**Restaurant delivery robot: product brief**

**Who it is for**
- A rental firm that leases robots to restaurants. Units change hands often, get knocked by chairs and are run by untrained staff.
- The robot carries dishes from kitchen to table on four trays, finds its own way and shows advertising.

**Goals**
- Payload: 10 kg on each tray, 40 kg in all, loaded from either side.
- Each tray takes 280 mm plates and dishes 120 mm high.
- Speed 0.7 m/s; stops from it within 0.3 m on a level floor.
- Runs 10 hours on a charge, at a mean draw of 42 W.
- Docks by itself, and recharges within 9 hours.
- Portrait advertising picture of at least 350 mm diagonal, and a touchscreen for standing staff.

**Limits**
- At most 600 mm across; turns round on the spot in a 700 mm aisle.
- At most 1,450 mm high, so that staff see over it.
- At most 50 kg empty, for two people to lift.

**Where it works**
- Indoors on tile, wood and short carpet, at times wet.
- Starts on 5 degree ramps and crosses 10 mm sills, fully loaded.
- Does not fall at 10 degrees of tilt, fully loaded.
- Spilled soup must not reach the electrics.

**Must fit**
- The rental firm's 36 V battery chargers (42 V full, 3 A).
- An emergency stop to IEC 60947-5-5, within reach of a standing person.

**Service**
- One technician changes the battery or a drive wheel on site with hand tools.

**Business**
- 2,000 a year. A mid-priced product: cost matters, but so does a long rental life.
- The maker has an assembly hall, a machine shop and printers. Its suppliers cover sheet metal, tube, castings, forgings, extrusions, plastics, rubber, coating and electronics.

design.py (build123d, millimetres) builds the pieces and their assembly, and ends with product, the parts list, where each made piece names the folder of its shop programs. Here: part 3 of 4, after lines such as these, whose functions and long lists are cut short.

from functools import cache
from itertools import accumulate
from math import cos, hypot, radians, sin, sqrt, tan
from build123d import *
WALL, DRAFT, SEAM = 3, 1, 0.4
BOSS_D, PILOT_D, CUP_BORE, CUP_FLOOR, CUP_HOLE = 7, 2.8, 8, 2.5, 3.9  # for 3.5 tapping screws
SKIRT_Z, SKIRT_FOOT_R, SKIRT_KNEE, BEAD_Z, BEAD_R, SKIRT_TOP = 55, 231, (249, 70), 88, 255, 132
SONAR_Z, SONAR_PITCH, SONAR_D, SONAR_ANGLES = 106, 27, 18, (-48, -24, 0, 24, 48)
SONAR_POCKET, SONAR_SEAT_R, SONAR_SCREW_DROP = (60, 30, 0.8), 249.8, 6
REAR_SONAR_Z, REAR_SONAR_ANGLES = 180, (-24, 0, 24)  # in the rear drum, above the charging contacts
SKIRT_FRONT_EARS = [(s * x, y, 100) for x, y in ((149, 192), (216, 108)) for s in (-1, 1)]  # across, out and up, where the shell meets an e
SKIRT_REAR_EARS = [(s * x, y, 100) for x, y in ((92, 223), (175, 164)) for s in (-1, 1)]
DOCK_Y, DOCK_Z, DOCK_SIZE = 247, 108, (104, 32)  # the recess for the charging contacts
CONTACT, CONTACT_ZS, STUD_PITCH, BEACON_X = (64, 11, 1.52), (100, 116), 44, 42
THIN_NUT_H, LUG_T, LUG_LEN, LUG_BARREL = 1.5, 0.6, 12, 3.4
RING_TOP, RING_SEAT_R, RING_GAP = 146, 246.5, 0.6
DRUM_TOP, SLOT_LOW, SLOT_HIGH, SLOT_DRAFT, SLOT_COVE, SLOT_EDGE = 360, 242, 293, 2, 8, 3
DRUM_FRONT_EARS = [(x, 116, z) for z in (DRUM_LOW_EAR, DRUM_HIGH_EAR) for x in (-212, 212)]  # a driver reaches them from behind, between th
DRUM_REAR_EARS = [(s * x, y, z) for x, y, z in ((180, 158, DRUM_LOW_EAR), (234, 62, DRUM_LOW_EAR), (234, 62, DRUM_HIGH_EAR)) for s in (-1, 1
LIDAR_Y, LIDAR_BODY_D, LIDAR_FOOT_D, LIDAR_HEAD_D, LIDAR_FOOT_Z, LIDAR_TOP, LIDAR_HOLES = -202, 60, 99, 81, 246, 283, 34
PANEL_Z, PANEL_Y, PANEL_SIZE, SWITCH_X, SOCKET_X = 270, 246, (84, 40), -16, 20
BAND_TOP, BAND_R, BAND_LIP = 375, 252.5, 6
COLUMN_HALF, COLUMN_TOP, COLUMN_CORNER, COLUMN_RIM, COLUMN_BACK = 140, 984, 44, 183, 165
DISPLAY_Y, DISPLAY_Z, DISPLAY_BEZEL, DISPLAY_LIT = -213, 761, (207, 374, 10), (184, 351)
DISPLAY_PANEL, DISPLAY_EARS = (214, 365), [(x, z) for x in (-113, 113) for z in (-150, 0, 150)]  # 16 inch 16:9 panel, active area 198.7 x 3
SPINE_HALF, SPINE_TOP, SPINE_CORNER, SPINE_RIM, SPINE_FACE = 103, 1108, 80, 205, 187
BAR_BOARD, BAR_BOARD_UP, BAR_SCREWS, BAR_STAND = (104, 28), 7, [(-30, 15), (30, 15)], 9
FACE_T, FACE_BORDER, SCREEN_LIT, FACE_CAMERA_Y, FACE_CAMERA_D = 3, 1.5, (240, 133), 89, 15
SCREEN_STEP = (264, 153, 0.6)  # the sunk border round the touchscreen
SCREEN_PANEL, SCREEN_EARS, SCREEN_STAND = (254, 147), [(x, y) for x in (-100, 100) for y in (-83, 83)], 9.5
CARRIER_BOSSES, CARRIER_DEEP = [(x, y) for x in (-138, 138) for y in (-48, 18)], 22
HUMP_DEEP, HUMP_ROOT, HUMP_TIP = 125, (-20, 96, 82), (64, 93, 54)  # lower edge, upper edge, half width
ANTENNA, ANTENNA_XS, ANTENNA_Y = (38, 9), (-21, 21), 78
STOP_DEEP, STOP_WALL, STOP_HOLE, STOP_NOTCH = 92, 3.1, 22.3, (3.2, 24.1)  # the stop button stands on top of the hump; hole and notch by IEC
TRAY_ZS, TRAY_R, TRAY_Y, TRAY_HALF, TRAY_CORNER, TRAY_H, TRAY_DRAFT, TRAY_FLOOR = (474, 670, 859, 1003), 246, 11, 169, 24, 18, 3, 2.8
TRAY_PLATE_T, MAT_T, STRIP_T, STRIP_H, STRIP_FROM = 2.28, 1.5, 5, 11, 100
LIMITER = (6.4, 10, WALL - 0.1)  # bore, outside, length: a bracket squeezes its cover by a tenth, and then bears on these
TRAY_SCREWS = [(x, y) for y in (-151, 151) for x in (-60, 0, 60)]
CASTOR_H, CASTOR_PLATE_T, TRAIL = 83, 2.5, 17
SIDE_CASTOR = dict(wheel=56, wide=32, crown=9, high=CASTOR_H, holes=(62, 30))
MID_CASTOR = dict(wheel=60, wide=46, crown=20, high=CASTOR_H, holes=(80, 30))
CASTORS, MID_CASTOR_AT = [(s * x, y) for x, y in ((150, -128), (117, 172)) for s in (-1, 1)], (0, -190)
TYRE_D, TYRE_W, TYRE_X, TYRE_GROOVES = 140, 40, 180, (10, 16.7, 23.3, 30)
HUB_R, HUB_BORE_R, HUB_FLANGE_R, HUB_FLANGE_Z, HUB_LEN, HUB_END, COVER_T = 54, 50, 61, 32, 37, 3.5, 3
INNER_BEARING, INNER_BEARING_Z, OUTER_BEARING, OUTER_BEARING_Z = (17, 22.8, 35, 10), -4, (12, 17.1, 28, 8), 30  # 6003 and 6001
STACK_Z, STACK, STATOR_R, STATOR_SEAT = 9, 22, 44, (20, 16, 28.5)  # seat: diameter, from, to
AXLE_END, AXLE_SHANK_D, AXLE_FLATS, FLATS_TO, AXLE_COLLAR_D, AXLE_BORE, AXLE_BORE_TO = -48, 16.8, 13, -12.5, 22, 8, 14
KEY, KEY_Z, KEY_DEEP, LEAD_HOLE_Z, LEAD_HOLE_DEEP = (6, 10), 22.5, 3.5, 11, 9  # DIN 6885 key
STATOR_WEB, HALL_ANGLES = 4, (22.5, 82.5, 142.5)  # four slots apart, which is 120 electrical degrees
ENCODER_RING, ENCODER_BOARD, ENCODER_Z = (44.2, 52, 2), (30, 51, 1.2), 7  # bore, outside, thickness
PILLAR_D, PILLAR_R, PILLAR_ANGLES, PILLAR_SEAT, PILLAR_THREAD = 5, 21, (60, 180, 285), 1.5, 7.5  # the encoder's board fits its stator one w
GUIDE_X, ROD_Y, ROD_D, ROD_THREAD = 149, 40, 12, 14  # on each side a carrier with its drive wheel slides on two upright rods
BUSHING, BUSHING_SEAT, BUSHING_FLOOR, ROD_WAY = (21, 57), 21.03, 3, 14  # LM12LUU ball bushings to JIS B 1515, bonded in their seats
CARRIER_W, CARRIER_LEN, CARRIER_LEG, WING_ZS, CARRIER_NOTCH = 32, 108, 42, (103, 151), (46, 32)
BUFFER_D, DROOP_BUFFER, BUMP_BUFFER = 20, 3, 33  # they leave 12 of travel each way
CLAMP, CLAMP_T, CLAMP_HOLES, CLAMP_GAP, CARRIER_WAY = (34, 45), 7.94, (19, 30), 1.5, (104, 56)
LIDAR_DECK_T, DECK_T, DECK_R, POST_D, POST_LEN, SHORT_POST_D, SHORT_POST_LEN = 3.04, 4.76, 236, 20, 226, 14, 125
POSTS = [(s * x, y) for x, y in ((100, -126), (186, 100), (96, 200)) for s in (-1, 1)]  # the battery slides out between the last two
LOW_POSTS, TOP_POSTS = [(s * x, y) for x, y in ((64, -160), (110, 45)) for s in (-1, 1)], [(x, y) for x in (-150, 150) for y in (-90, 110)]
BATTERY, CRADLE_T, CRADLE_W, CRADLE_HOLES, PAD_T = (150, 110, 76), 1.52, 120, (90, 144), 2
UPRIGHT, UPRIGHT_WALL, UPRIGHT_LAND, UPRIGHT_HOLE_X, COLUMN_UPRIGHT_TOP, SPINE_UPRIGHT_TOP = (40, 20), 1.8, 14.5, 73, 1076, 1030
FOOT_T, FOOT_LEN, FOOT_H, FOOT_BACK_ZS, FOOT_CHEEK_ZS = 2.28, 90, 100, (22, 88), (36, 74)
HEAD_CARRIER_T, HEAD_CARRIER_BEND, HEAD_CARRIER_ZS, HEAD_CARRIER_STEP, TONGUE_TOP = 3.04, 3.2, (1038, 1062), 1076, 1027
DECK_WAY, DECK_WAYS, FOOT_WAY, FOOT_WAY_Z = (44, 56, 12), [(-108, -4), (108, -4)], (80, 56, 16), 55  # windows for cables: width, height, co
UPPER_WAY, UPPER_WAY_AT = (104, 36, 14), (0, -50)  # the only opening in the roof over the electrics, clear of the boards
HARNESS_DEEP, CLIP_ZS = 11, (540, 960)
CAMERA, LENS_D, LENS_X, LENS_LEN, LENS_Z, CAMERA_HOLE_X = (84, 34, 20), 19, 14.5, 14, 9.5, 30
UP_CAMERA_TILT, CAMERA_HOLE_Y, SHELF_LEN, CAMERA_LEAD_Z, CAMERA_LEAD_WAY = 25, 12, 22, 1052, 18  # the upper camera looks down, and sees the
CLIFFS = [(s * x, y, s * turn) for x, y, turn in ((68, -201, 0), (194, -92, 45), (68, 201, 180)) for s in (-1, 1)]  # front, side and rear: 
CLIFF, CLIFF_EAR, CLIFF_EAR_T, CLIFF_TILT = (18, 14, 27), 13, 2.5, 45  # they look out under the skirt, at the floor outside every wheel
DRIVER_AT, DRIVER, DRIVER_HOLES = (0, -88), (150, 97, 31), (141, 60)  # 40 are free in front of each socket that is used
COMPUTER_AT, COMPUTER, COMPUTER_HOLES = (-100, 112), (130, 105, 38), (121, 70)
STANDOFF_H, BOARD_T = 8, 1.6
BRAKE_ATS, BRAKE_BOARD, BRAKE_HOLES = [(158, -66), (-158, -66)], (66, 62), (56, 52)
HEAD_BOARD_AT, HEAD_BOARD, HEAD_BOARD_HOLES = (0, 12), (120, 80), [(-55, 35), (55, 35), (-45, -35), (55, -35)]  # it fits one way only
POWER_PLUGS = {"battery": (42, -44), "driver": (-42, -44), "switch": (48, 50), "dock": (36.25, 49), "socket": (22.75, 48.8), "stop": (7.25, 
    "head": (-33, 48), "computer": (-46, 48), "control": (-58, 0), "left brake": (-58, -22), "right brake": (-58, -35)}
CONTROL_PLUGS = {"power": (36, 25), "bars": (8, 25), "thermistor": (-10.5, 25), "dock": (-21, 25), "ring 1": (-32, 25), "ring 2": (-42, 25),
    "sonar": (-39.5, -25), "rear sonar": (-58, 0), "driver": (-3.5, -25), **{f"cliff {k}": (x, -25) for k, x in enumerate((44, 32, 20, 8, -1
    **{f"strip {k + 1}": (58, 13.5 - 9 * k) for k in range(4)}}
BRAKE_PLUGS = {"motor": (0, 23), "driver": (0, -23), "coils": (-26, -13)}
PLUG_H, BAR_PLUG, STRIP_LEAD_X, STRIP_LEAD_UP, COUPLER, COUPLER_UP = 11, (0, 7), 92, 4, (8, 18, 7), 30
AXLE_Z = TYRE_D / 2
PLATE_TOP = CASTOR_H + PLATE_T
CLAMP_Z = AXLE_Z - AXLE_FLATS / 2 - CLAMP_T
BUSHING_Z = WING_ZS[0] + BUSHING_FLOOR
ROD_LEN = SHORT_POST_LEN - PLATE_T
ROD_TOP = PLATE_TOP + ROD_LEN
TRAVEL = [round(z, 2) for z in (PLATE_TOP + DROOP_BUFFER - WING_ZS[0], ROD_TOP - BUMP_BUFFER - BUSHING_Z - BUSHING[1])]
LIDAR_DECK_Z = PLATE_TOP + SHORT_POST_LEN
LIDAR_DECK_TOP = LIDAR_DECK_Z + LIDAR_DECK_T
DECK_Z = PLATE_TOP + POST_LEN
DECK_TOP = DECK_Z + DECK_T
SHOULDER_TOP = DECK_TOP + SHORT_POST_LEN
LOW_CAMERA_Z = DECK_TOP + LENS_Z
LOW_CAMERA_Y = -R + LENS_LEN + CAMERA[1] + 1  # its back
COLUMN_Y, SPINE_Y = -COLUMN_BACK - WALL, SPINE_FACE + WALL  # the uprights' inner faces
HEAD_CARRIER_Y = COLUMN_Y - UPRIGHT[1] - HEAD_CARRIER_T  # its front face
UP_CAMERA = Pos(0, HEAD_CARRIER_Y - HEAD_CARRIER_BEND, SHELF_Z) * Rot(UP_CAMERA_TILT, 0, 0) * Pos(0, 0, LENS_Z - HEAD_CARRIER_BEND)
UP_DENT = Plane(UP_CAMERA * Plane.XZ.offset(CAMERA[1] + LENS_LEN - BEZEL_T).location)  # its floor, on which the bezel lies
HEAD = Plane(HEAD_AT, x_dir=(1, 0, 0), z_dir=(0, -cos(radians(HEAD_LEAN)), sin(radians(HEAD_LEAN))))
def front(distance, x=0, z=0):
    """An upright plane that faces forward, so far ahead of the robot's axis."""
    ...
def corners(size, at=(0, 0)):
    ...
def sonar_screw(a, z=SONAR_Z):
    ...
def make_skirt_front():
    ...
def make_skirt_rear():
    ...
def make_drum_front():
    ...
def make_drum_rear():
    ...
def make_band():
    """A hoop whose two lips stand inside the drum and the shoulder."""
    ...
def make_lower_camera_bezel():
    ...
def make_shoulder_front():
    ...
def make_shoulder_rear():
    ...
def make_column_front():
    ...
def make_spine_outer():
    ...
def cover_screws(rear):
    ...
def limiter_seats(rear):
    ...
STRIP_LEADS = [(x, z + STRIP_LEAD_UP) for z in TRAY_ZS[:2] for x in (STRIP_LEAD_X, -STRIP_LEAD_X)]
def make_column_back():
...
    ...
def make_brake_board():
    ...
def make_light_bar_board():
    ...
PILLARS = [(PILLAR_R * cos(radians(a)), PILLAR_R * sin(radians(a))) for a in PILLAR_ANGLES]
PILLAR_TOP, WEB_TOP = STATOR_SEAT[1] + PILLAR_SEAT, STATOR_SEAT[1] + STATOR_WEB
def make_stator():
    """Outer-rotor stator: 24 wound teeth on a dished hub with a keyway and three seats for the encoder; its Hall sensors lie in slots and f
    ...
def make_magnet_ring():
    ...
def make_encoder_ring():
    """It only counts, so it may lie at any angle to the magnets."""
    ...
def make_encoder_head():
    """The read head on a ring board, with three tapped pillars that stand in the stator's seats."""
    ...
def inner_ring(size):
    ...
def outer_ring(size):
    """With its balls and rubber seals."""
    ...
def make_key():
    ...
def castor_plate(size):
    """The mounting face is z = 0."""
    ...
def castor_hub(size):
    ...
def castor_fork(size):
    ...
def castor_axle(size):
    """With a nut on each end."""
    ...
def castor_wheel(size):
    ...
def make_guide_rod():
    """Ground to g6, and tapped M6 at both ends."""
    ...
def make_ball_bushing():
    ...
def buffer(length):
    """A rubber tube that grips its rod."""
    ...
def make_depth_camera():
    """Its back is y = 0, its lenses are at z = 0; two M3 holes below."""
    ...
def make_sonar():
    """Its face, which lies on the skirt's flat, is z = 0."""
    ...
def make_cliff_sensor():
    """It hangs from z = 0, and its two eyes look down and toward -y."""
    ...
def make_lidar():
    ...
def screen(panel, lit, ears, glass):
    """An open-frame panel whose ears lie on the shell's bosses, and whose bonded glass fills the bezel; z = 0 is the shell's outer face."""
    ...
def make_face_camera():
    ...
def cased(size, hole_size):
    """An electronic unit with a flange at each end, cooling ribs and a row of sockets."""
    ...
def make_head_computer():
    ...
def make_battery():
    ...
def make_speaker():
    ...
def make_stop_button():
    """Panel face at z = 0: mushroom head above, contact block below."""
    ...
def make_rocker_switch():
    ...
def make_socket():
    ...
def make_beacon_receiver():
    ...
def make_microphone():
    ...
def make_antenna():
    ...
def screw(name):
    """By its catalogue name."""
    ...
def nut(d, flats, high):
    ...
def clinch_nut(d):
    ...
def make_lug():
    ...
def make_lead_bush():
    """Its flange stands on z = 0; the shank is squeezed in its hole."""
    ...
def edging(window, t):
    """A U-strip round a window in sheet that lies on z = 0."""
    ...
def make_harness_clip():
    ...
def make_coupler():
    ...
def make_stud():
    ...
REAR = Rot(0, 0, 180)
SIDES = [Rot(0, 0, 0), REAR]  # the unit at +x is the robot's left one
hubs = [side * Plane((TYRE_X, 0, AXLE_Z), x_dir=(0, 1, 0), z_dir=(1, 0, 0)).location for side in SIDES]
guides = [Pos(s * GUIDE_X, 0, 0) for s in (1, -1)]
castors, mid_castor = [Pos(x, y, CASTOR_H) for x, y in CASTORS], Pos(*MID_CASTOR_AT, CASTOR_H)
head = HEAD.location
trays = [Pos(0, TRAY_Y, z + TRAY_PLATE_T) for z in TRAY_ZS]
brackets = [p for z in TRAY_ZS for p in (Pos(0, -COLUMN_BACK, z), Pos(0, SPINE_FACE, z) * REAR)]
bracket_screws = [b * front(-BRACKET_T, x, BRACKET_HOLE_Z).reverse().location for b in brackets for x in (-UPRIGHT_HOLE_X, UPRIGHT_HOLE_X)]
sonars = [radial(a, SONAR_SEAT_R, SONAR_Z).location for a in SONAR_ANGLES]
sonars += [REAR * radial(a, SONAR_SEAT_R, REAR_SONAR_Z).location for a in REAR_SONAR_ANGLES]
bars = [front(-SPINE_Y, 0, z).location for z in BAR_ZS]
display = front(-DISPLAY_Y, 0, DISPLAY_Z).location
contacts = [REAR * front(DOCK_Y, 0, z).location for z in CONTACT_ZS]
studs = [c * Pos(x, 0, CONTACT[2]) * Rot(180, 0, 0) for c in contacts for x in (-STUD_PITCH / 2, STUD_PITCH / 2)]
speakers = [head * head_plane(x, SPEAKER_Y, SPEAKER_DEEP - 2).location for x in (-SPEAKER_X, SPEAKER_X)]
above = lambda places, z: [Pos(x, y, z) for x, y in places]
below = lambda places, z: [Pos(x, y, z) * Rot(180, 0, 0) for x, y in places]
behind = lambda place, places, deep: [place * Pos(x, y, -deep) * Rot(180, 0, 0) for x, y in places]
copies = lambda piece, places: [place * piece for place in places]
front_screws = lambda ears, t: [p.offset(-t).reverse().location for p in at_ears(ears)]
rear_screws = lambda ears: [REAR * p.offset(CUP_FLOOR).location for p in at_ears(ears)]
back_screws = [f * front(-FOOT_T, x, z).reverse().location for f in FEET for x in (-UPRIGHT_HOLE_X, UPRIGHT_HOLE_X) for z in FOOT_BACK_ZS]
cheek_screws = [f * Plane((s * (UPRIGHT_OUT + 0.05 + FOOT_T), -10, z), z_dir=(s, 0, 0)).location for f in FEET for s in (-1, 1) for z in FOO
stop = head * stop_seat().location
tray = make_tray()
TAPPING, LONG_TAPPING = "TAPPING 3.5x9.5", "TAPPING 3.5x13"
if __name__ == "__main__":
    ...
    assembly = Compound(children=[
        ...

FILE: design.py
        mid_castor * castor_plate(MID_CASTOR),  # Middle castor plate-1
        mid_castor * castor_fork(MID_CASTOR),  # Middle castor fork-1
        mid_castor * castor_hub(MID_CASTOR) * castor_axle(MID_CASTOR),  # Middle castor axle-1
        mid_castor * castor_hub(MID_CASTOR) * castor_wheel(MID_CASTOR),  # Middle castor wheel-1
        *copies(screw("ISO7380 M5x8"), below(castor_holes(), CASTOR_H - CASTOR_PLATE_T)),  # Castor screw, thread lock
        *copies(make_cliff_sensor(), CLIFF_SEATS),  # Cliff sensor
        *copies(screw("ISO7380 M3x6"), below(CLIFF_SCREWS, CASTOR_H - CLIFF_EAR_T)),  # Cliff sensor screw
        *copies(make_guide_rod(), above(RODS, PLATE_TOP)),  # Guide rod
        *copies(screw("ISO7380 M6x14"), below(RODS, CASTOR_H) + above(RODS, LIDAR_DECK_Z)),  # Rod screw, thread lock
        *copies(buffer(DROOP_BUFFER), above(RODS, PLATE_TOP)),  # Droop buffer
        *copies(make_wheel_carrier(), guides),  # Wheel carrier
        *copies(make_ball_bushing(), above(RODS, BUSHING_Z)),  # Ball bushing
        *copies(make_wheel_spring(), above(RODS, WING_ZS[1])),  # Wheel spring
        *copies(buffer(BUMP_BUFFER), above(RODS, ROD_TOP - BUMP_BUFFER)),  # Bump buffer
        *copies(make_top_plate(), [g * Pos(0, 0, ROD_TOP) for g in guides]),  # Top plate
        *copies(make_axle_clamp(), [g * Pos(0, 0, CLAMP_Z) for g in guides]),  # Axle clamp
        *copies(screw("ISO4762 M5x20"), [g * p for g in guides for p in below(corners(CLAMP_HOLES), CLAMP_Z)]),  # Clamp screw, thread lock
        *copies(make_axle(), hubs),  # Axle
        *copies(make_lead_bush(), [h * p for h in hubs for p in (LEAD_HOLE.location, *below([(0, 0)], AXLE_END))] + [front(COLUMN_BACK, x, z).reverse().location for x, z in STRIP_LEADS]),  # Lead bush
        *copies(make_key(), hubs),  # Stator key
        *copies(make_stator(), hubs),  # Motor stator
        *copies(make_magnet_ring(), hubs),  # Motor rotor
        *copies(make_encoder_head(), hubs),  # Encoder head
        *copies(screw("ISO7380 M2.5x8"), [h * p for h in hubs for p in above(PILLARS, WEB_TOP)]),  # Encoder screw, thread lock
        *copies(make_encoder_ring(), hubs),  # Encoder ring
        *copies(inner_ring(INNER_BEARING), [h * Pos(0, 0, INNER_BEARING_Z) for h in hubs]),  # Drum bearing inner ring
        *copies(outer_ring(INNER_BEARING), [h * Pos(0, 0, INNER_BEARING_Z) for h in hubs]),  # Drum bearing outer ring
        *copies(inner_ring(OUTER_BEARING), [h * Pos(0, 0, OUTER_BEARING_Z) for h in hubs]),  # Cover bearing inner ring
        *copies(outer_ring(OUTER_BEARING), [h * Pos(0, 0, OUTER_BEARING_Z) for h in hubs]),  # Cover bearing outer ring
        *copies(ring(23, 27.6, 1), [h * Pos(0, 0, OUTER_BEARING_Z + OUTER_BEARING[3]) for h in hubs]),  # Wave washer
        *copies(make_hub_drum(), hubs),  # Hub drum
        *copies(make_hub_cover(), hubs),  # Hub cover
        *copies(make_tyre(), hubs),  # Tyre
        *copies(screw("ISO7380 M4x8"), [h * p for h in hubs for p in above(COVER_SCREWS, HUB_LEN + COVER_T)]),  # Hub screw, thread lock
        Pos(0, 0, PLATE_TOP) * make_battery(),  # Battery-1
        Pos(0, 0, PLATE_TOP + BATTERY[2] - 0.5) * make_battery_pad(),  # Battery pad-1
        Pos(0, 0, PLATE_TOP) * make_battery_cradle(),  # Battery cradle-1
        *copies(clinch_nut(5), above(corners(CRADLE_HOLES), PLATE_TOP + CRADLE_T)),  # Cradle nut
        *copies(screw("ISO7380 M5x8"), below(corners(CRADLE_HOLES), CASTOR_H)),  # Cradle screw, thread lock
        *copies(make_deck_post(), above(POSTS, PLATE_TOP)),  # Deck post
        *copies(make_short_post(), above(LOW_POSTS, PLATE_TOP) + above(TOP_POSTS, DECK_TOP)),  # Short post
        *copies(screw("ISO7380 M6x14"), below(POSTS + LOW_POSTS, CASTOR_H)),  # Base screw, thread lock
        Pos(0, 0, LIDAR_DECK_Z) * make_lidar_deck(),  # Lidar deck-1
        *copies(clinch_nut(4), below(BOX_SCREWS, LIDAR_DECK_Z) + [REAR * p for p in front_screws(DRUM_REAR_EARS[:4], LIDAR_DECK_T)]),  # Deck nut
        *copies(edging(DECK_WAY, LIDAR_DECK_T), above(DECK_WAYS, LIDAR_DECK_Z)),  # Deck edging
        *copies(screw("ISO7380 M6x14"), above(LOW_POSTS, LIDAR_DECK_TOP)),  # Lidar deck screw, thread lock
        *copies(screw("ISO7380 M5x8"), above(TOP_PLATE_SCREWS, LIDAR_DECK_TOP)),  # Top plate screw, thread lock
        Pos(0, LIDAR_Y, LIDAR_DECK_TOP) * make_lidar(),  # Lidar-1
        *copies(screw("ISO7380 M3x10"), below(LIDAR_SCREWS, LIDAR_DECK_Z)),  # Lidar screw
        Pos(*DRIVER_AT, LIDAR_DECK_TOP) * cased(DRIVER, DRIVER_HOLES),  # Servo driver-1
        Pos(*COMPUTER_AT, LIDAR_DECK_TOP) * cased(COMPUTER, COMPUTER_HOLES),  # Navigation computer-1
        *copies(screw("ISO7380 M4x8"), above(BOX_SCREWS, LIDAR_DECK_TOP + 2.5)),  # Unit screw
        *copies(ring(3, 4.2, STANDOFF_H), above(DECK_STANDOFFS, LIDAR_DECK_Z) + behind(head, HEAD_STANDOFFS, CARRIER_DEEP)),  # Standoff
        Pos(0, 0, LIDAR_DECK_Z + STANDOFF_H) * POWER * make_power_board(),  # Power board-1
        Pos(0, 0, LIDAR_DECK_Z + STANDOFF_H) * CONTROL * make_control_board(),  # Control board-1
        *copies(make_brake_board(), above(BRAKE_ATS, LIDAR_DECK_Z + STANDOFF_H)),  # Brake board
        *copies(screw("ISO7380 M3x6"), above(DECK_STANDOFFS, LIDAR_DECK_Z + STANDOFF_H + BOARD_T) + behind(head, HEAD_STANDOFFS, CARRIER_DEEP + STANDOFF_H + BOARD_T)),  # Board screw
        Pos(0, 0, DECK_Z) * make_upper_deck(),  # Upper deck-1
        Pos(*UPPER_WAY_AT, DECK_Z) * edging(UPPER_WAY, DECK_T),  # Upper deck edging-1
        *copies(screw("ISO7380 M6x14"), above(POSTS, DECK_TOP) + below(TOP_POSTS, DECK_Z)),  # Upper deck screw, thread lock
        *copies(make_depth_camera(), [Pos(0, LOW_CAMERA_Y, LOW_CAMERA_Z), UP_CAMERA]),  # Depth camera
        *copies(screw("ISO7380 M3x10"), below(CAMERA_SCREWS, DECK_Z)),  # Lower camera screw
        *copies(make_foot_bracket(), FEET),  # Foot bracket
        *copies(edging(FOOT_WAY, FOOT_T), [f * front(-FOOT_T, 0, FOOT_WAY_Z).location for f in FEET]),  # Foot edging
        *copies(screw("ISO7380 M5x14"), above(FOOT_SCREWS, DECK_TOP + FOOT_T)),  # Foot screw
        *copies(nut(5, 8, 6.2), below(FOOT_SCREWS, DECK_Z)),  # Foot nut
        *copies(make_column_upright(), [Pos(s * UPRIGHT_HOLE_X, COLUMN_Y - UPRIGHT[1] / 2, DECK_TOP) * side for s, side in zip((1, -1), SIDES)]),  # Column upright
        *copies(make_spine_upright(), [Pos(s * UPRIGHT_HOLE_X, SPINE_Y + UPRIGHT[1] / 2, DECK_TOP) * Rot(0, 0, -90) for s in (1, -1)]),  # Spine upright
        *copies(screw("ISO7380 M5x14"), back_screws + cheek_screws),  # Upright screw, thread lock
        Pos() * make_skirt_front(),  # Skirt front-1
        REAR * make_skirt_rear(),  # Skirt rear-1
        *copies(screw("ISO7380 M4x8"), [REAR * p for p in rear_screws(SKIRT_FRONT_EARS)] + rear_screws(SKIRT_REAR_EARS)),  # Skirt screw
        *copies(make_sonar(), sonars),  # Ultrasonic sensor
        *copies(screw("ISO7380 M2.5x8"), [sonar_screw(a).location for a in SONAR_ANGLES] + [REAR * sonar_screw(a, REAR_SONAR_Z).location for a in REAR_SONAR_ANGLES]),  # Sensor screw
        *copies(make_charging_contact(), contacts),  # Charging contact
        *copies(make_stud(), studs),  # Contact stud
        *copies(nut(3, 5.5, THIN_NUT_H), [s * Pos(0, 0, CONTACT[2] + WALL) for s in studs[::2]]),  # Terminal nut
        *copies(make_lug(), [s * Pos(0, 0, CONTACT[2] + WALL + THIN_NUT_H) for s in studs[::2]]),  # Cable lug
        *copies(nut(3, 5.5, 4), [s * Pos(0, 0, CONTACT[2] + WALL + under) for s, under in zip(studs, 2 * (THIN_NUT_H + LUG_T, 0))]),  # Contact nut
        REAR * front(DOCK_Y, BEACON_X, DOCK_Z).location * make_beacon_receiver(),  # Dock receiver-1
        Pos() * make_drum_front(),  # Drum front-1
        REAR * make_drum_rear(),  # Drum rear-1
        *copies(screw(LONG_TAPPING), front_screws(DRUM_FRONT_EARS[:2], LIDAR_DECK_T) + front_screws(DRUM_FRONT_EARS[2:], DECK_T)),  # Front drum screw
        *copies(screw("ISO7380 M4x8"), rear_screws(DRUM_REAR_EARS)),  # Rear drum screw
        Pos(0, 0, LOW_CAMERA_Z) * make_lower_camera_bezel(),  # Lower camera bezel-1
        REAR * front(PANEL_Y, SWITCH_X, PANEL_Z).location * make_rocker_switch(),  # Main switch-1
        REAR * front(PANEL_Y, SOCKET_X, PANEL_Z).location * make_socket(),  # Charge socket-1
        REAR * front(PANEL_Y - WALL - 2.5, SOCKET_X, PANEL_Z).location * nut(8, 11, 2.5),  # Socket nut-1
        *copies(make_light_ring(), [side * Pos(0, 0, SKIRT_TOP + RING_GAP) for side in SIDES]),  # Light ring
        Pos(0, 0, (DRUM_TOP + BAND_TOP) / 2) * make_band(),  # Band-1
        Pos() * make_shoulder_front(),  # Shoulder front-1
        REAR * make_shoulder_rear(),  # Shoulder rear-1
        Pos(0, 0, SHOULDER_TOP) * make_shoulder_top(),  # Shoulder top-1
        *copies(ring(6.4, 18, 1.6), above(TOP_POSTS, SHOULDER_TOP + WALL)),  # Shoulder washer
        *copies(screw("ISO7380 M6x14"), above(TOP_POSTS, SHOULDER_TOP + WALL + 1.6)),  # Shoulder screw
        Pos() * make_column_front(),  # Column front-1
        Pos() * make_column_back(),  # Column back-1
        *copies(make_harness_clip(), [front(-COLUMN_Y, 0, z).location for z in CLIP_ZS]),  # Harness clip
        *copies(make_coupler(), [front(-COLUMN_Y, x, z + COUPLER_UP).location for x, z in STRIP_LEADS]),  # Lamp coupler
        *copies(screw(TAPPING), [p.offset(CUP_FLOOR).location for p in cover_screws(False)]),  # Column screw
        display * screen(DISPLAY_PANEL, DISPLAY_LIT, DISPLAY_EARS, 1.6),  # Display-1
        display * make_display_bezel(),  # Display bezel-1
        *copies(screw(TAPPING), behind(display, DISPLAY_EARS, WALL + SCREEN_STAND + 1.5)),  # Display screw
        REAR * make_spine_outer(),  # Spine outer-1
        REAR * make_spine_inner(),  # Spine inner-1
        *copies(screw(TAPPING), [REAR * p.offset(CUP_FLOOR).location for p in cover_screws(True)]),  # Spine screw
        *copies(make_light_bar_lens(), bars),  # Light bar lens
        *copies(make_light_bar_board(), [b * Pos(0, BAR_BOARD_UP, -BAR_STAND - BOARD_T) for b in bars]),  # Light bar board
        *copies(screw(TAPPING), [p for b in bars for p in behind(b, BAR_SCREWS, BAR_STAND + BOARD_T)]),  # Light bar screw
        Pos(0, 0, HEAD_CARRIER_STEP) * make_head_carrier(),  # Head carrier-1
        *copies(clinch_nut(5), [front(-HEAD_CARRIER_Y, x, z).location for x, z in HEAD_CARRIER_SCREWS]),  # Head carrier nut
        *copies(screw("ISO7380 M5x30"), [front(-COLUMN_Y, x, z).reverse().location for x, z in HEAD_CARRIER_SCREWS]),  # Head screw
        *copies(screw("ISO7380 M3x10"), [p.location for p in SHELF_SCREWS]),  # Upper camera screw
        head * Pos(*HEAD_BOARD_AT, -CARRIER_DEEP - STANDOFF_H) * Rot(0, 180, 0) * make_head_computer(),  # Head computer-1
        head * make_head_front(),  # Head front-1
        head * make_head_face(),  # Head face-1
        head * screen(SCREEN_PANEL, SCREEN_LIT, SCREEN_EARS, FACE_T - SCREEN_STEP[2]),  # Touchscreen-1
        *copies(screw(TAPPING), behind(head, SCREEN_EARS, WALL + SCREEN_STAND + 1.5)),  # Touchscreen screw
        head * Pos(0, FACE_CAMERA_Y) * make_face_camera(),  # Face camera-1
        UP_DENT.location * make_upper_camera_bezel(),  # Upper camera bezel-1
        *copies(make_microphone(), [head * p.reverse().location for p in MIC_SEATS]),  # Microphone
        *copies(screw(LONG_TAPPING), behind(head, CARRIER_BOSSES, CARRIER_DEEP + HEAD_CARRIER_T)),  # Head front screw
        head * make_head_back(),  # Head back-1
        *copies(screw(TAPPING), [head * p.offset(CUP_FLOOR).location for p in head_screws()]),  # Head back screw
        *copies(make_speaker(), speakers),  # Speaker
        *copies(screw(TAPPING), [head * p.reverse().offset(2).location for p in SPEAKER_SCREWS]),  # Speaker screw
        stop * make_stop_button(),  # Stop button-1
        stop * Pos(0, 0, -STOP_WALL - 5) * ring(22, 28, 5),  # Stop button nut-1
        *copies(make_antenna(), [head * head_plane(x, ANTENNA_Y, HUMP_DEEP - WALL).location for x in ANTENNA_XS]),  # Antenna
        *copies(make_tray_bracket(), brackets),  # Tray bracket
        *copies(ring(*LIMITER), [side * p.location for side, rear in zip(SIDES, (False, True)) for p in limiter_seats(rear)]),  # Compression limiter
        *copies(screw("ISO7380 M5x14"), bracket_screws),  # Bracket screw
        *copies(make_tray_plate(), [t * Pos(0, 0, -TRAY_PLATE_T) for t in trays]),  # Tray plate
        *copies(tray, trays[:2]),  # Lower tray
        *copies(tray, trays[2:]),  # Upper tray
        *copies(make_tray_light_strip(), [t * side for t in trays[:2] for side in SIDES]),  # Tray light strip
        *copies(screw("ISO10642 M3x8"), [t * p for t in trays for p in above(TRAY_SCREWS, TRAY_FLOOR - 0.04)]),  # Tray screw
        *copies(make_tray_mat(), [t * Pos(0, 0, TRAY_FLOOR) for t in trays]),  # Tray mat
    ])

    WHITE, BLACK, BLUE, STEEL_BLACK, ALUMINIUM = "#f1f2f6 plastic", "#111113 plastic", "#1e9bff plastic", "black paint", "aluminium"
    made = lambda name, material, finish, folder=None: {name: {"folder": folder or name.lower().replace(" ", "_"), "material": material, "finish": finish}}
    bought = lambda name, what, finish=None, **more: {name: {"bought": what, **({"finish": finish} if finish else {}), **more}}
    tapped = lambda d, pitch, start, end, male=False: {"male": male, "d": d, "pitch": pitch, "from": list(start), "to": list(end)}
    CASTOR = "swivel castor 56 x 32, ball race, polyurethane wheel, 40 kg"
    MIDDLE_CASTOR = "swivel castor 60 x 46, ball race, crowned polyurethane wheel, 50 kg"
    MOTOR = "frameless outer-rotor brushless motor 100 x 22, 36 V 150 W, 5 N m, 10 pole pairs, three Hall sensors in its slots"
    ENCODER = "incremental magnetic ring encoder 1024 lines, 5 V"
    pieces = {}

    for entry in (
        *(made(n, "ABS", WHITE) for n in ("Drum front", "Drum rear", "Shoulder front", "Shoulder rear", "Column front", "Spine outer", "Head front")),
        *(made(n, "ABS", BLACK) for n in ("Skirt front", "Skirt rear", "Band", "Shoulder top", "Column back", "Spine inner", "Head back", "Head face",
            "Lower camera bezel")),
        *(made(n, "acrylic", BLACK) for n in ("Display bezel", "Upper camera bezel")),
        made("Lower tray", "ABS", BLACK, "tray"), made("Upper tray", "ABS", WHITE, "tray"),
        made("Tray mat", "silicone", "#1d1d20 plastic"), made("Tray plate", "aluminium 6061-T6", "#a3b1c9 paint"),
        made("Light bar lens", "PC", "#cfeaff plastic"),
        *(made(n, "mild steel S235", STEEL_BLACK) for n in ("Base plate", "Tray bracket")),
        *(made(n, "mild steel S235", "zinc steel") for n in ("Foot bracket", "Battery cradle")), made("Axle clamp", "structural steel S355", "zinc steel"),
        made("Wheel carrier", "aluminium 6061-T6", "black paint"), made("Top plate", "mild steel S235", "zinc steel"), made("Wheel spring", "spring steel", "blackened steel"),
        *(made(n, "aluminium 5052-H32", ALUMINIUM) for n in ("Lidar deck", "Upper deck", "Head carrier")),
        *(made(n, "aluminium 6061-T6", ALUMINIUM) for n in ("Deck post", "Short post")),
        *(made(n, "aluminium 6063-T6", ALUMINIUM) for n in ("Column upright", "Spine upright")),
        *(made(n, "aluminium A380", "dark grey paint") for n in ("Hub drum", "Hub cover")),
        made("Tyre", "rubber NR", "black rubber"), made("Axle", "alloy steel 42CrMo4", "steel"),
        made("Battery pad", "foam", "black rubber"), made("Charging contact", "brass C260", "nickel"),
        *(made(n, "FR4", "green plastic") for n in ("Power board", "Control board", "Brake board")), made("Light bar board", "FR4", "white plastic"),
        *(entry for name, what, axle_finish, grams in (("Castor", CASTOR, "steel", (80, 85, 25, 75)), ("Middle castor", MIDDLE_CASTOR, "blackened steel", (95, 110, 30, 105)))
            for entry in (bought(f"{name} plate", what, "blackened steel", material="steel", grams=grams[0]),
                bought(f"{name} fork", what, "blackened steel", material="steel", grams=grams[1]),
                bought(f"{name} axle", what, axle_finish, material="steel", grams=grams[2]), bought(f"{name} wheel", what, BLACK, material="TPU", grams=grams[3]))),
        bought("Guide rod", f"hardened and ground shaft {ROD_D} g6 x {ROD_LEN:.1f}, both ends tapped M6", "steel", material="hardened shaft steel", grams=100,
            threads=[tapped(6, 1, (0, 0, 0), (0, 0, ROD_THREAD)), tapped(6, 1, (0, 0, ROD_LEN), (0, 0, ROD_LEN - ROD_THREAD))]),
        bought("Ball bushing", "linear ball bushing LM12LUU, 12 x 21 x 57, sealed", "steel", material="bearing steel 100Cr6", grams=80),
        *(bought(name, f"rubber buffer tube {ROD_D} x {BUFFER_D} x {length}, 70 Shore A", "black rubber", material="rubber NBR", grams=length / 4)
            for name, length in (("Droop buffer", DROOP_BUFFER), ("Bump buffer", BUMP_BUFFER))),
        bought("Shoulder washer", "sealing washer with bonded EPDM, 6.4 x 18 x 1.6", "blackened steel", material="stainless steel 304", grams=2.4),
        bought("Stator key", "parallel key DIN 6885 A 6 x 6 x 10", "steel", material="steel", grams=3),
        bought("Motor stator", MOTOR, "copper", grams=640), bought("Motor rotor", MOTOR, "steel", grams=255),
        bought("Encoder head", ENCODER, "green plastic", grams=8, threads=[tapped(2.5, 0.45, (x, y, PILLAR_TOP), (x, y, PILLAR_TOP - PILLAR_THREAD)) for x, y in PILLARS]),
        bought("Encoder ring", ENCODER, "dark grey plastic", grams=5), bought("Encoder screw, thread lock", "ISO7380 M2.5x8"),
        *(bought(f"{where} bearing {which} ring", f"BEARING {size}") for where, size in (("Drum", 6003), ("Cover", 6001)) for which in ("inner", "outer")),
        bought("Wave washer", "wave spring washer for bearing 6001, 23 x 27.6, free height 2.5", "steel", material="spring steel", grams=1),
        bought("Battery", "lithium-ion battery 36 V 12.8 Ah, forty 18650 cells, with protection board and thermistor", "#2456b0 plastic", grams=2200),
        bought("Lidar", "2D lidar scanner, 30 m, 5 V 2.5 W", BLACK, grams=220,
            threads=[tapped(3, 0.5, (x, y, 0), (x, y, 8)) for x, y in corners((LIDAR_HOLES, LIDAR_HOLES))]),
        bought("Servo driver", "dual brushless servo driver 36 V, 2 x 6 A, 12 A peak, CAN, stop input", "dark grey paint", grams=430),
        bought("Navigation computer", "fanless navigation computer 12 V 8 W", "dark grey paint", grams=480),
        bought("Head computer", "Android computer board with amplifier, Wi-Fi and 4G, 12 V 4 W", "green plastic", grams=110),
        bought("Depth camera", "USB depth camera, field 87 x 58 degrees, range 2.5 m, 5 V 1.5 W", "#4a4b52 plastic", grams=95,
            threads=[tapped(3, 0.5, (x, -CAMERA_HOLE_Y, -LENS_Z), (x, -CAMERA_HOLE_Y, 7.5 - LENS_Z)) for x in (-CAMERA_HOLE_X, CAMERA_HOLE_X)]),
        bought("Ultrasonic sensor", "ultrasonic range sensor, two transducers, 5 V 0.1 W", "#5d5e64 plastic", grams=16,
            threads=[tapped(2.5, 0.45, (0, -SONAR_SCREW_DROP, 0), (0, -SONAR_SCREW_DROP, -7))]),
        bought("Cliff sensor", "infrared floor sensor with angled head, range 150 mm, 5 V 0.1 W", BLACK, grams=5),
        bought("Face camera", "USB camera module 5 V 0.5 W", "#2c2d33 plastic", grams=8),
        bought("Display", "open-frame LCD 16 inch with bonded glass, HDMI, 12 V 6 W", "#0b3fd0 plastic", grams=900),
        bought("Touchscreen", "open-frame LCD touchscreen 10.8 inch, 12 V 3 W", "#fafafa plastic", grams=420),
        bought("Light ring", "polyurethane LED neon strip 13 x 8, 785 long, 12 V 3.8 W", BLUE, material="TPU", grams=92),
        bought("Tray light strip", "polyurethane LED neon strip 11 x 5, 525 long, 12 V 2.5 W", BLUE, material="TPU", grams=33),
        bought("Speaker", "loudspeaker 38 mm, 4 ohm 3 W", BLACK, grams=35), bought("Antenna", "self-adhesive flexible antenna, Wi-Fi and 4G", BLACK, grams=2),
        bought("Microphone", "electret microphone capsule 6 x 2.7", BLACK, grams=0.3),
        bought("Dock receiver", "infrared dock beacon receiver 5 V", "#3a1418 plastic", grams=4),
        bought("Stop button", "emergency stop button 22 mm, twist release, 2 NC, 24 V 3 A", "red plastic", grams=45,
            threads=[tapped(22, 1, (0, 0, 0), (0, 0, -12), True)]),
        bought("Stop button nut", "ring nut M22 x 1", BLACK, grams=3, threads=[tapped(22, 1, (0, 0, 0), (0, 0, 5))]),
        bought("Main switch", "SWITCH rocker"), bought("Charge socket", "JACK 5.5x2.1"),
        bought("Socket nut", "panel nut M8 x 1", "steel", material="steel", grams=1, threads=[tapped(8, 1, (0, 0, 0), (0, 0, 2.5))]),
        bought("Compression limiter", "knurled compression limiter 6.4 x 10 x 2.9", ALUMINIUM, material="aluminium", grams=0.4),
        bought("Lamp coupler", "two-pole in-line plug and socket, 1.25 pitch, in a self-adhesive holder", "white plastic", material="PA6", grams=1),
        bought("Standoff", "STANDOFF M3x8"), bought("Contact stud", "STUD M3x12"), bought("Contact nut", "ISO10511 M3"), bought("Terminal nut", "ISO4035 M3"),
        bought("Deck nut", "CLINCH M4"), *(bought(n, "CLINCH M5") for n in ("Cradle nut", "Head carrier nut")), bought("Foot nut", "ISO7040 M5"),
        bought("Cable lug", "crimp ring terminal M3, 1 mm2", "tin", material="copper", grams=0.6),
        bought("Lead bush", "rubber grommet for an 8 mm hole, bore 6.4", "black rubber", material="rubber EPDM", grams=0.2),
        *(bought(n, "adhesive-lined grommet edging, cut to length", "black rubber", material="rubber EPDM", grams=2.4) for n in ("Deck edging", "Upper deck edging", "Foot edging")),
        bought("Harness clip", "self-adhesive flat cable clamp, 80 mm", BLACK, material="PA6", grams=8),
        *(bought(n, "ISO7380 M5x8") for n in ("Castor screw, thread lock", "Cradle screw, thread lock", "Top plate screw, thread lock")),
        *(bought(n, "ISO7380 M5x14") for n in ("Upright screw, thread lock", "Foot screw", "Bracket screw")),
        bought("Head screw", "ISO7380 M5x30", "blackened steel"), bought("Hub screw, thread lock", "ISO7380 M4x8", "zinc steel"),
        *(bought(n, "ISO7380 M6x14") for n in ("Base screw, thread lock", "Rod screw, thread lock", "Lidar deck screw, thread lock", "Upper deck screw, thread lock")),
        bought("Shoulder screw", "ISO7380 M6x14", "blackened steel"),
        *(bought(n, "ISO7380 M4x8") for n in ("Unit screw", "Rear drum screw")), bought("Skirt screw", "ISO7380 M4x8", "blackened steel"),
        *(bought(n, LONG_TAPPING) for n in ("Front drum screw", "Head front screw")),
        *(bought(n, "ISO7380 M3x10") for n in ("Lidar screw", "Lower camera screw", "Upper camera screw")), *(bought(n, "ISO7380 M3x6") for n in ("Board screw", "Cliff sensor screw")),
        *(bought(n, TAPPING, "blackened steel")
            for n in ("Column screw", "Spine screw", "Head back screw", "Display screw", "Light bar screw", "Touchscreen screw", "Speaker screw")),
        bought("Clamp screw, thread lock", "ISO4762 M5x20"), bought("Sensor screw", "ISO7380 M2.5x8", "blackened steel"), bought("Tray screw", "ISO10642 M3x8"),
    ):
        pieces.update(entry)

    def named(piece, *numbers):
        return [f"{piece}-{n}" for n in numbers]

    def first(piece, count, start=1):
        return named(piece, *range(start, start + count))

    def put(names, way=None, travel=30):
        return {"put": [names] if isinstance(names, str) else names, **({"from": [round(v, 4) for v in way], "travel": travel} if way else {})}

    def aside(name, steps, way=None, travel=30):
        return [{"group": name, "steps": steps}, put("@" + name, way, travel)]

    def one_by_one(piece, places, travel=15):
        """Screws that each come along their own axis."""
        return [put(f"{piece}-{k}", Plane(place).z_dir, travel) for k, place in enumerate(places, 1)]

    ABOVE, BELOW, AHEAD, BEHIND, OUT, IN = (0, 0, 1), (0, 0, -1), (0, -1, 0), (0, 1, 0), HEAD.z_dir, -HEAD.z_dir
    DRIVES = (("left", 1, 1), ("right", 2, -1))  # name, copy, side
    CASTOR_PARTS = ("plate", "fork", "axle", "wheel")
    SWIVELS = [(f"{name} castor", "Castor", k, at, SIDE_CASTOR) for k, (name, at) in enumerate(zip(("front right", "front left", "rear right", "rear left"), CASTORS), 1)]
    SWIVELS += [("middle castor", "Middle castor", 1, MID_CASTOR_AT, MID_CASTOR)]

    bodies, joints, joins, stops, springs = {"frame": ["Base plate-1"]}, [], [], [], []
    for name, k, s in DRIVES:
        bodies[f"{name} carrier"] = [f"{p}-{k}"
            for p in ("Wheel carrier", "Axle clamp", "Axle", "Stator key", "Motor stator", "Encoder head", "Drum bearing inner ring",
                "Cover bearing inner ring")] + first("Ball bushing", 2, 2 * k - 1) + first("Lead bush", 2, 2 * k - 1)
        bodies[f"{name} carrier"] += first("Clamp screw, thread lock", 4, 4 * k - 3) + first("Encoder screw, thread lock", 3, 3 * k - 2)
        bodies[f"{name} wheel"] = [f"{p}-{k}"
            for p in ("Hub drum", "Hub cover", "Tyre", "Motor rotor", "Encoder ring", "Drum bearing outer ring", "Cover bearing outer ring",
                "Wave washer")] + first("Hub screw, thread lock", 4, 4 * k - 3)
        # The castors carry the frame and its load; the springs press each tyre on the floor, and the carrier moves only where that is uneven.
        joints += [{"name": f"{name} suspension", "type": "slide", "on": "frame", "moves": f"{name} carrier", "at": [s * GUIDE_X, -ROD_Y, BUSHING_Z + BUSHING[1] / 2],
            "axis": [0, 0, 1], "range": TRAVEL, "holds_by": "load"},
            {"name": f"{name} wheel", "type": "hinge", "on": f"{name} carrier", "moves": f"{name} wheel", "at": [s * (TYRE_X + TYRE_W / 2), 0, AXLE_Z],
                "axis": [1, 0, 0]}]
        stops += [{"joint": f"{name} suspension", "at": at, "between": pair}
            for at, pair in zip(TRAVEL, ([f"Wheel carrier-{k}", f"Droop buffer-{2 * k}"], [f"Ball bushing-{2 * k}", f"Bump buffer-{2 * k}"]))]
        for n, (x, y) in enumerate(RODS[2 * k - 2:2 * k], 2 * k - 1):
            springs += [{"copy": f"Wheel spring-{n}", "from": ["frame", [x, y, ROD_TOP]], "to": [f"{name} carrier", [x, y, WING_ZS[1]]]}]
            joins += [[f"Ball bushing-{n}", f"Wheel carrier-{k}", "glue"], *([f"{end} buffer-{n}", f"Guide rod-{n}", "press"] for end in ("Droop", "Bump"))]
        joins += [[f"{a}-{k}", f"{b}-{k}", how]
            for a, b, how in (("Motor stator", "Axle", "press"), ("Drum bearing inner ring", "Axle", "press"),
                ("Cover bearing inner ring", "Axle", "press"),
                ("Drum bearing outer ring", "Hub drum", "press"), ("Motor rotor", "Hub drum", "glue"), ("Encoder ring", "Hub drum", "glue"), ("Tyre", "Hub drum", "glue"))]
        joins += [[bush, f"Axle-{k}", "press"] for bush in first("Lead bush", 2, 2 * k - 1)]
    for name, piece, k, (x, y), size in SWIVELS:
        bodies[f"{name} fork"], bodies[f"{name} wheel"] = [f"{piece} fork-{k}", f"{piece} axle-{k}"], [f"{piece} wheel-{k}"]
        joints += [{"name": f"{name} swivel", "type": "hinge", "on": "frame", "moves": f"{name} fork", "at": [x, y, size["high"] - 10], "axis": [0, 0, 1]},
            {"name": f"{name} wheel", "type": "hinge", "on": f"{name} fork", "moves": f"{name} wheel", "at": [x, y + TRAIL, size["wheel"] / 2], "axis": [1, 0, 0]}]
    STANDOFFS = len(DECK_STANDOFFS)
    joins += [[n, "Lidar deck-1", "press"] for n in first("Standoff", STANDOFFS) + first("Deck nut", 12)] + [[n, "Battery cradle-1", "press"] for n in first("Cradle nut", 4)]
    joins += [[n, "Head carrier-1", "press"] for n in first("Standoff", 4, STANDOFFS + 1) + first("Head carrier nut", 4)]
    joins += [[n, "Column back-1", "press"] for n in first("Compression limiter", 8) + first("Lead bush", 4, 5)]
    joins += [[n, "Spine inner-1", "press"] for n in first("Compression limiter", 8, 9)]
    joins += [[n, "Column back-1", "glue"] for n in first("Lamp coupler", 4)]
    joins += [[f"{a}-{n}", b, "glue"] for n in (1, 2)
        for a, b in (("Deck edging", "Lidar deck-1"), ("Foot edging", f"Foot bracket-{n}"), ("Harness clip", "Column back-1"))]
    joins += [[f"Contact stud-{n}", f"Charging contact-{(n + 1) // 2}", "press"] for n in range(1, 5)]
    joins += [[a, b, "glue"] for a, b in (("Dock receiver-1", "Skirt rear-1"), ("Lower camera bezel-1", "Drum front-1"), ("Light ring-1", "Drum front-1"),
        ("Light ring-2", "Drum rear-1"), ("Display bezel-1", "Column front-1"), ("Head face-1", "Head front-1"),
        ("Face camera-1", "Head front-1"), ("Upper camera bezel-1", "Head front-1"), ("Antenna-1", "Head back-1"), ("Antenna-2", "Head back-1"),
        ("Microphone-1", "Head front-1"), ("Microphone-2", "Head front-1"), ("Battery pad-1", "Battery cradle-1"), ("Upper deck edging-1", "Upper deck-1"))]
    joins += [["Main switch-1", "Drum rear-1", "snap"]]
    TRAYS = named("Lower tray", 1, 2) + named("Upper tray", 1, 2)
    for n, name in enumerate(TRAYS, 1):
        joins += [[f"Light bar lens-{n}", "Spine inner-1", "glue"], [f"Tray light strip-{n}", TRAYS[(n - 1) // 2], "glue"], [f"Tray mat-{n}", name, "rests"]]

    # Service: the rear drum and the rear skirt come off by their screws from outside and bare the boards; battery and cradle then slide out backward over the flush
    #   plate, after four screws from below. The front skirt comes off from outside, the front drum by four screws from behind. A castor drops out after four screws
    #   from below, and so does a hub motor. The column's front and the spine's outer shell come off with the trays in place, and bare
    #   the plugs of the tray lights and the head. The head lifts off after four screws from behind.
    order = [put("Base plate-1"), put(first("Deck post", 6) + first("Short post", 4), ABOVE), put(first("Base screw, thread lock", 10), BELOW, 90),
        *(put([f"{piece} {part}-{k}" for part in CASTOR_PARTS], BELOW) for _, piece, k, *_ in SWIVELS),
        put(first("Castor screw, thread lock", len(castor_holes())) + first("Cliff sensor", len(CLIFFS)), BELOW, 90), put(first("Cliff sensor screw", len(CLIFF_SCREWS)), BELOW, 90)]
    # Each carrier sets the pitch of its rods before their screws are tightened; the top plate is pressed down with 60 N, the carrier lying on its buffers
    for name, k, s in DRIVES:
        outward, inward = (s, 0, 0), (-s, 0, 0)
        motor = [put(f"Hub drum-{k}"), put([f"Drum bearing {r} ring-{k}" for r in ("inner", "outer")], outward, 45), put(f"Encoder ring-{k}", outward, 40),
            put(f"Motor rotor-{k}", outward, 35), put(f"Tyre-{k}", inward, 50),
            *aside(f"{name} stator",
                [put(f"Axle-{k}"), put([f"Stator key-{k}", f"Lead bush-{2 * k - 1}"], (0, s, 0), 10), put(f"Lead bush-{2 * k}", inward, 10),
                    put(f"Motor stator-{k}", outward, 40), put(f"Encoder head-{k}", inward, 70), put(first("Encoder screw, thread lock", 3, 3 * k - 2), outward, 25)],
                outward, 95),
            put([f"Cover bearing {r} ring-{k}" for r in ("inner", "outer")], outward, 15), put(f"Wave washer-{k}", outward, 10), put(f"Hub cover-{k}", outward, 15),
            put(first("Hub screw, thread lock", 4, 4 * k - 3), outward, 15)]
        pair = lambda piece, start=0: first(piece, 2, start + 2 * k - 1)
        order += [put(pair("Guide rod"), ABOVE), put(pair("Droop buffer"), ABOVE, 130),
            *aside(f"{name} carrier", [put(f"Wheel carrier-{k}"), put(pair("Ball bushing"), ABOVE, 50)], ABOVE, 150), put(pair("Rod screw, thread lock"), BELOW, 90),
            put(pair("Bump buffer") + pair("Wheel spring"), ABOVE, 60), put(f"Top plate-{k}", ABOVE), put(pair("Rod screw, thread lock", len(RODS)), ABOVE),
            *aside(f"{name} motor", motor, BELOW, 150), put(f"Axle clamp-{k}", BELOW, 70), put(first("Clamp screw, thread lock", 4, 4 * k - 3), BELOW, 80)]
    order += [put("Battery-1", ABOVE, 230),
        *aside("cradle", [put("Battery cradle-1"), put(first("Cradle nut", 4), ABOVE, 90), put("Battery pad-1", BELOW, 90)], ABOVE, 230),
        put(first("Cradle screw, thread lock", 4), BELOW, 90)]
    order += aside("front skirt", [put("Skirt front-1"), *(put(f"Ultrasonic sensor-{k}", -Plane(p).z_dir, 10) for k, p in enumerate(sonars[:len(SONAR_ANGLES)], 1)),
        *one_by_one("Sensor screw", sonars[:len(SONAR_ANGLES)])], AHEAD, 260)
    order += [put(first("Skirt screw", 4), AHEAD, 60)]
    order += aside("lidar deck", [put("Lidar deck-1"), put(first("Standoff", STANDOFFS) + first("Deck nut", 8), BELOW, 12), put(first("Deck nut", 4, 9), AHEAD, 10),
        {"put": first("Deck edging", 2), "in_place": "wound"},
        put(["Lidar-1", "Servo driver-1", "Navigation computer-1", "Power board-1", "Control board-1", *first("Brake board", 2)], ABOVE),
        put(first("Lidar screw", 4), BELOW, 15), put(first("Unit screw", 8) + first("Board screw", STANDOFFS), ABOVE, 45)], ABOVE, 135)
    order += [put(first("Lidar deck screw, thread lock", 4) + first("Top plate screw, thread lock", 4), ABOVE, 110)]
    order += aside("upper frame", [put("Upper deck-1"), put(first("Short post", 4, 5) + ["Depth camera-1"] + first("Foot bracket", 2), ABOVE),
        put(first("Upper deck screw, thread lock", 4, 7) + first("Lower camera screw", 2), BELOW, 20),
        put(first("Foot screw", 8), ABOVE, 110), put(first("Foot nut", 8), BELOW, 15), {"put": [*first("Foot edging", 2), "Upper deck edging-1"], "in_place": "wound"},
        put(first("Column upright", 2) + first("Spine upright", 2), ABOVE, 110), *one_by_one("Upright screw, thread lock", back_screws + cheek_screws, 20)], ABOVE)
    order += [put(first("Upper deck screw, thread lock", 6), ABOVE, 110), *aside("front drum", [put("Drum front-1"), put("Light ring-1", AHEAD, 260)], AHEAD, 260),
        put(first("Front drum screw", 4), BEHIND, 300), put("Lower camera bezel-1", AHEAD, 15)]
    order += aside("rear skirt", [put("Skirt rear-1"),
        *(step for k in (1, 2) for step in aside(f"contact {k}", [put(f"Charging contact-{k}"), put(first("Contact stud", 2, 2 * k - 1), BEHIND, 15)], BEHIND, 15)),
        put(first("Terminal nut", 2), AHEAD), put(first("Cable lug", 2), AHEAD), put(first("Contact nut", 4), AHEAD), put("Dock receiver-1", AHEAD)], BEHIND, 270)
    order += [put(first("Skirt screw", 4, 5), BEHIND, 40),
        *aside("rear drum", [put("Drum rear-1"), put("Light ring-2", BEHIND, 260), put(["Main switch-1", "Charge socket-1"], BEHIND), put("Socket nut-1", AHEAD, 15),
            *(step for k, p in list(enumerate(sonars, 1))[len(SONAR_ANGLES):]
                for step in (put(f"Ultrasonic sensor-{k}", -Plane(p).z_dir, 10), put(f"Sensor screw-{k}", Plane(p).z_dir, 15)))],
            BEHIND, 270), put(first("Rear drum screw", 6), BEHIND, 60),
        put("Band-1", ABOVE, 730), put("Shoulder top-1", ABOVE, 640), put(first("Shoulder washer", 4), ABOVE, 20), put(first("Shoulder screw", 4), ABOVE, 20)]

    def bracket(level, rear):
        """A tray's bracket clamps its cover to the uprights."""
        n, way = 2 * level + 1 + rear, AHEAD if rear else BEHIND
        return [put(f"Tray bracket-{n}", way, 10), put(first("Bracket screw", 2, 2 * n - 1), way, 40)]

    order += [{"group": "column cover", "steps": [put("Column back-1"), put(first("Compression limiter", 8) + first("Harness clip", 2) + first("Lamp coupler", 4), AHEAD, 45),
            put(first("Lead bush", 4, 5), BEHIND, 10)]}, {"put": ["@column cover"], "path": [[0, 45, 0], [0, 0, 640]]},
        *bracket(0, False), put("Shoulder front-1", AHEAD, 260), put(first("Column screw", 2), BEHIND, 60),
        *aside("spine cover", [put("Spine inner-1"), put(first("Compression limiter", 8, 9) + first("Light bar lens", 4), BEHIND, 45), put(first("Light bar board", 4), BEHIND, 35),
            put(first("Light bar screw", 8), BEHIND, 40)], AHEAD, 70),
        *bracket(0, True), put("Shoulder rear-1", BEHIND, 270), put(first("Spine screw", 2), AHEAD, 65)]
    # The trays go in from the lowest up, so that nothing stands over their screws
    for n, name in enumerate(TRAYS, 1):
        order += (bracket(n - 1, False) + bracket(n - 1, True)) * (n > 1)
        strips = [put(f"Tray light strip-{2 * n - 1}", (1, 0, 0), 160), put(f"Tray light strip-{2 * n}", (-1, 0, 0), 160)] * (n <= 2)
        order += [*aside(f"tray {n}", [put(name), put(f"Tray plate-{n}", BELOW), *strips], ABOVE, SPINE_TOP + 10 - TRAY_ZS[n - 1]),
            put(first("Tray screw", 6, 6 * n - 5), ABOVE, 25), put(f"Tray mat-{n}", ABOVE, SPINE_TOP - TRAY_ZS[n - 1])]
    order += aside("head", [put("Head carrier-1"), put(first("Standoff", 4, STANDOFFS + 1), OUT, 12), put(first("Head carrier nut", 4), AHEAD, 10),
        put("Head computer-1", IN, 15), put(first("Board screw", 4, STANDOFFS + 1), IN, 20), put("Depth camera-2", UP_DENT.z_dir),
        put(first("Upper camera screw", 2), SHELF_SCREWS[0].z_dir, 12),
        *aside("face", [put("Head front-1"), put(["Touchscreen-1", "Face camera-1", *first("Microphone", 2)], IN, 80), put(first("Touchscreen screw", 4), IN, 70),
            put("Head face-1", OUT, 10), put("Upper camera bezel-1", AHEAD, 25)], UP_DENT.z_dir, 110),
        put(first("Head front screw", 4), IN, 50),
        *aside("head back", [put("Head back-1"), put(first("Speaker", 2) + first("Antenna", 2), OUT, 95), put(first("Speaker screw", 4), OUT, 40),
            put("Stop button-1", Plane(stop).z_dir, 50), {"put": ["Stop button nut-1"], "path": [[round(v, 3) for v in way] for way in (Plane(stop).z_dir * -36, OUT * 70)]}],
            BEHIND, 90),
        put(first("Head back screw", 4), IN, 65)], ABOVE, 130)
    order += [put(first("Head screw", 4), BEHIND, 50),
        *aside("column", [put("Column front-1"), put("Display-1", BEHIND, 40), put(first("Display screw", 6), BEHIND), put("Display bezel-1", AHEAD, 50)], AHEAD, 80),
        put(first("Column screw", 8, 3), BEHIND, 60), put("Spine outer-1", BEHIND, 60), put(first("Spine screw", 8, 3), AHEAD, 65)]

    def cable(d, finish, *points):
        """Through points (x, y, z) on the frame, or (body, x, y, z)."""
        places = [Vector(*p[-3:]) for p in points]
        ways = [((p - places[max(k - 1, 0)]).normalized() if k else Vector()) + ((places[k + 1] - p).normalized() if k + 1 < len(places) else Vector())
            for k, p in enumerate(places)]
        return {"d": d, "finish": finish + " rubber",
            "through": [[p[0] if len(p) == 4 else "frame", [round(v, 1) for v in at], [round(v, 2) for v in way.normalized()]]
                for p, at, way in zip(points, places, ways)]}

    def plug(board, place, rise=14):
        top = LIDAR_DECK_Z + STANDOFF_H + BOARD_T + PLUG_H
        return [(*on_deck(board, [place])[0], z) for z in (top, top + rise)]

    def in_head(*points):
        return [tuple(HEAD.from_local_coords(Vector(x, y, -deep))) for x, y, deep in points]

    def up_column(x, z, top):
        """Through the upper deck's window and the foot bracket, and up between the column's uprights."""
        return [(x, UPPER_WAY_AT[1] + (z - 366), up) for up in (300, 328)] + [(x, -84, z), (x, -135, z), (x, -170, z + 12),
            *((x, COLUMN_Y - HARNESS_DEEP, up) for up in (z + 45, z + 75, top - 25, top))]

    def motor_lead(name, s, d, finish, up, *onward):
        """Out through the axle, and up through the lidar deck in a bow that takes the carrier's travel."""
        on = f"{name} carrier"
        inside = [(on, s * (TYRE_X + z), s * r, AXLE_Z + up)
            for r, z in ((24, LEAD_HOLE_Z), (14, LEAD_HOLE_Z), (8, LEAD_HOLE_Z), (2, LEAD_HOLE_Z - 1.6), (0, 2), (0, -15), (0, AXLE_END + 12), (0, AXLE_END - 1),
                (0, AXLE_END - 6))]
        return cable(d, finish, *inside, (on, s * (112 - 2 * up), 0, 82), (on, s * (110 - 2 * up), -2, 104), (s * (104 - 3 * up), -36, 132), (s * (102 - 3 * up), -50, 158),
            (s * (105 - 3 * up), -32, 184), (s * (108 - 3 * up), -20, 204), (s * (110 - 3 * up), -20, 228), *onward)

    def cliff_lead(k, s, *way):
        """Down through the notch beside one of the base plate's ears, and into the sensor's side."""
        side = s if k <= 4 else -s
        return cable(2, "grey", *control(f"cliff {k}"), *way, *(tuple((CLIFF_SEATS[k - 1] * Pos(side * (CLIFF[0] / 2 + out), 2, -9)).position) for out in (4, 0)))

    def hall_lead(name, k):
        """From the Hall sensors between two coils to the encoder's board, where the sensor lead begins."""
        slot = hubs[k - 1] * Rot(0, 0, HALL_ANGLES[1]) * Pos(0, 0, ENCODER_Z + ENCODER_BOARD[2] / 2)
        return cable(1, "grey", *((f"{name} carrier", *(slot * Pos(r, 0)).position) for r in (STATOR_R - 2, ENCODER_BOARD[1] / 2)))

    def computer(x, side=-1):
        """Straight out of a socket in the computer's front or rear face."""
        return [(COMPUTER_AT[0] + x, COMPUTER_AT[1] + side * (COMPUTER[1] / 2 + out), SOCKET_Z) for out in (-4, 14)]

    def driver(x):
        return [(x, DRIVER_AT[1] + DRIVER[1] / 2 + out, SOCKET_Z) for out in (-4, 16)]

    def driver_end(s, y):
        return [(s * (DRIVER[0] / 2 + out), DRIVER_AT[1] + y, SOCKET_Z) for out in (-15, 6)]

    power, control = (lambda name, rise=14: plug(POWER, POWER_PLUGS[name], rise)), (lambda name, rise=14: plug(CONTROL, CONTROL_PLUGS[name], rise))
    brake = lambda k, name, rise=14: plug(BRAKES[k - 1], BRAKE_PLUGS[name], rise)
    SOCKET_Z, LUG_Y, STOP_FOOT = LIDAR_DECK_TOP + 12, DOCK_Y - WALL - THIN_NUT_H - LUG_BARREL / 2, stop_seat().offset(-36).origin
    # Rails:
    #   36 V (42 full), 15 A fuse: battery, 2.5 mm2 lead, power board. The pack's thermistor goes to the control board.
    #   Charging, 42 V 3 A, 7 h with the computers on: dock contacts (XT30, 1 mm2) and charge socket (VH, 0.75 mm2), each behind its diode and dead otherwise, then a
    #     transistor that is off unless the control board holds it on. It lets go when the pack is full, hot or cold, and the transistor opens by itself over 47 V.
    #     A charger wakes and feeds the 5 V rail alone, so the pack is watched with the main switch off too. A cord in the socket drops the run line.
    #   Run line 12 V, 0.15 A: one closed contact of the stop button, then a transistor that the control board holds on. It holds in the relays of the two brake boards
    #     and turns on the motor rail.
    #   Motor rail 36 V, 5 A rated and 15 A peak: two transistors on the power board that rise in 70 ms, 2.5 mm2 lead, servo driver. The control board reads it back.
    #   Each hub motor: three phases of 1 mm2 in PTFE (5.5 A rated, 11 A peak) through the axle and its brake board to its channel of the servo driver, and a lead
    #     for the Hall sensors and the encoder. The Hall sensors commutate from the magnets themselves, and the encoder counts. The control board commands the driver by CAN.
    #   Stop: the button's other contact opens the driver's stop input, and it brakes in 0.5 s. The run line, held by the brake boards' capacitors, falls in 1 s: the
    #     motor rail goes off, and the relays take each motor off the driver and short its phases. So they do without power, or after the main switch, which turns the
    #     three converters off. Shorted, the motors hold the loaded robot to 0.2 m/s on 5 degrees, and it can still be pushed. After a stop the computers run on.
    #   12 V, 3 A: converter on the power board; navigation computer, and head computer with touchscreen, speakers, microphones and its two cameras.
    #   12 V, 3 A: second converter; display, the run line, and the lights through the control board, 1.7 A at full brightness.
    #   5 V, 2 A: converter on the power board; control board, ultrasonic and cliff sensors, dock receiver. Lidar and lower camera hang on the navigation computer's USB.
    #   Leads that differ in voltage or pins have plugs of different kinds, and each socket has its name beside it.
    cables = [
        cable(6, "red", (75, 24, 130), (96, 22, 136), (116, 14, 170), (118, 10, 215), (122, 14, 250), (135, 44, 273), *power("battery")[::-1]),
        cable(2, "grey", (75, 8, 130), (88, 8, 138), (98, 14, 175), (99, 14, 215), (92, 22, 248), (48, 62, 282), *control("thermistor")[::-1]),
        cable(6, "red", *power("driver"), (53, 46, 273), (44, 20, 262), (38, 0, 238), *driver(36)[::-1]),
        *(lead for name, k, s in DRIVES for lead in (
            motor_lead(name, s, 3.4, "orange", -1.3, (s * 122, -24, 254), (s * 144, -36, 264), *brake(k, "motor")[::-1]),
            motor_lead(name, s, 2.2, "grey", 1.7, (s * 104, -36, 244), (s * 98, -60, 234), *driver_end(s, 20)[::-1]), hall_lead(name, k),
            cable(3.4, "orange", *brake(k, "driver"), (s * 140, -89, 262), (s * 114, -88, 248), (s * 98, -88, 232), *driver_end(s, 0)[::-1]))),
        cable(2.5, "yellow", *power("left brake"), (60, 66, 286), (100, -10, 284), (128, -62, 266), *brake(1, "coils")[::-1]),
        cable(2.5, "yellow", *power("right brake"), (22, 56, 288), (-60, 4, 292), (-150, -52, 280), *brake(2, "coils")[::-1]),
        cable(3, "grey", *control("driver"), (-19, 52, 268), (-14, 14, 262), (-12, -4, 236), *driver(-12)[::-1]),
        cable(4, "black", *power("control"), (34, 92, 272), (30, 54, 272), *control("power")[::-1]),
        cable(3.5, "black", *power("computer"), (36, 178, 266), (-10, 198, 258), (-52, 198, 236), *computer(36, 1)[::-1]),
        cable(3, "grey", *control("computer"), (-34, 100, 272), (-44, 48, 266), (-56, 28, 242), *computer(36)[::-1]),
        cable(3, "black", (0, LIDAR_Y + 30, 228), (0, -158, 228), (-25, -147, 228), (-62, -146, 228), (-82, -125, 234), (-84, -100, 257), (-74, -24, 262), (-82, 20, 238),
            *computer(12)[::-1]),
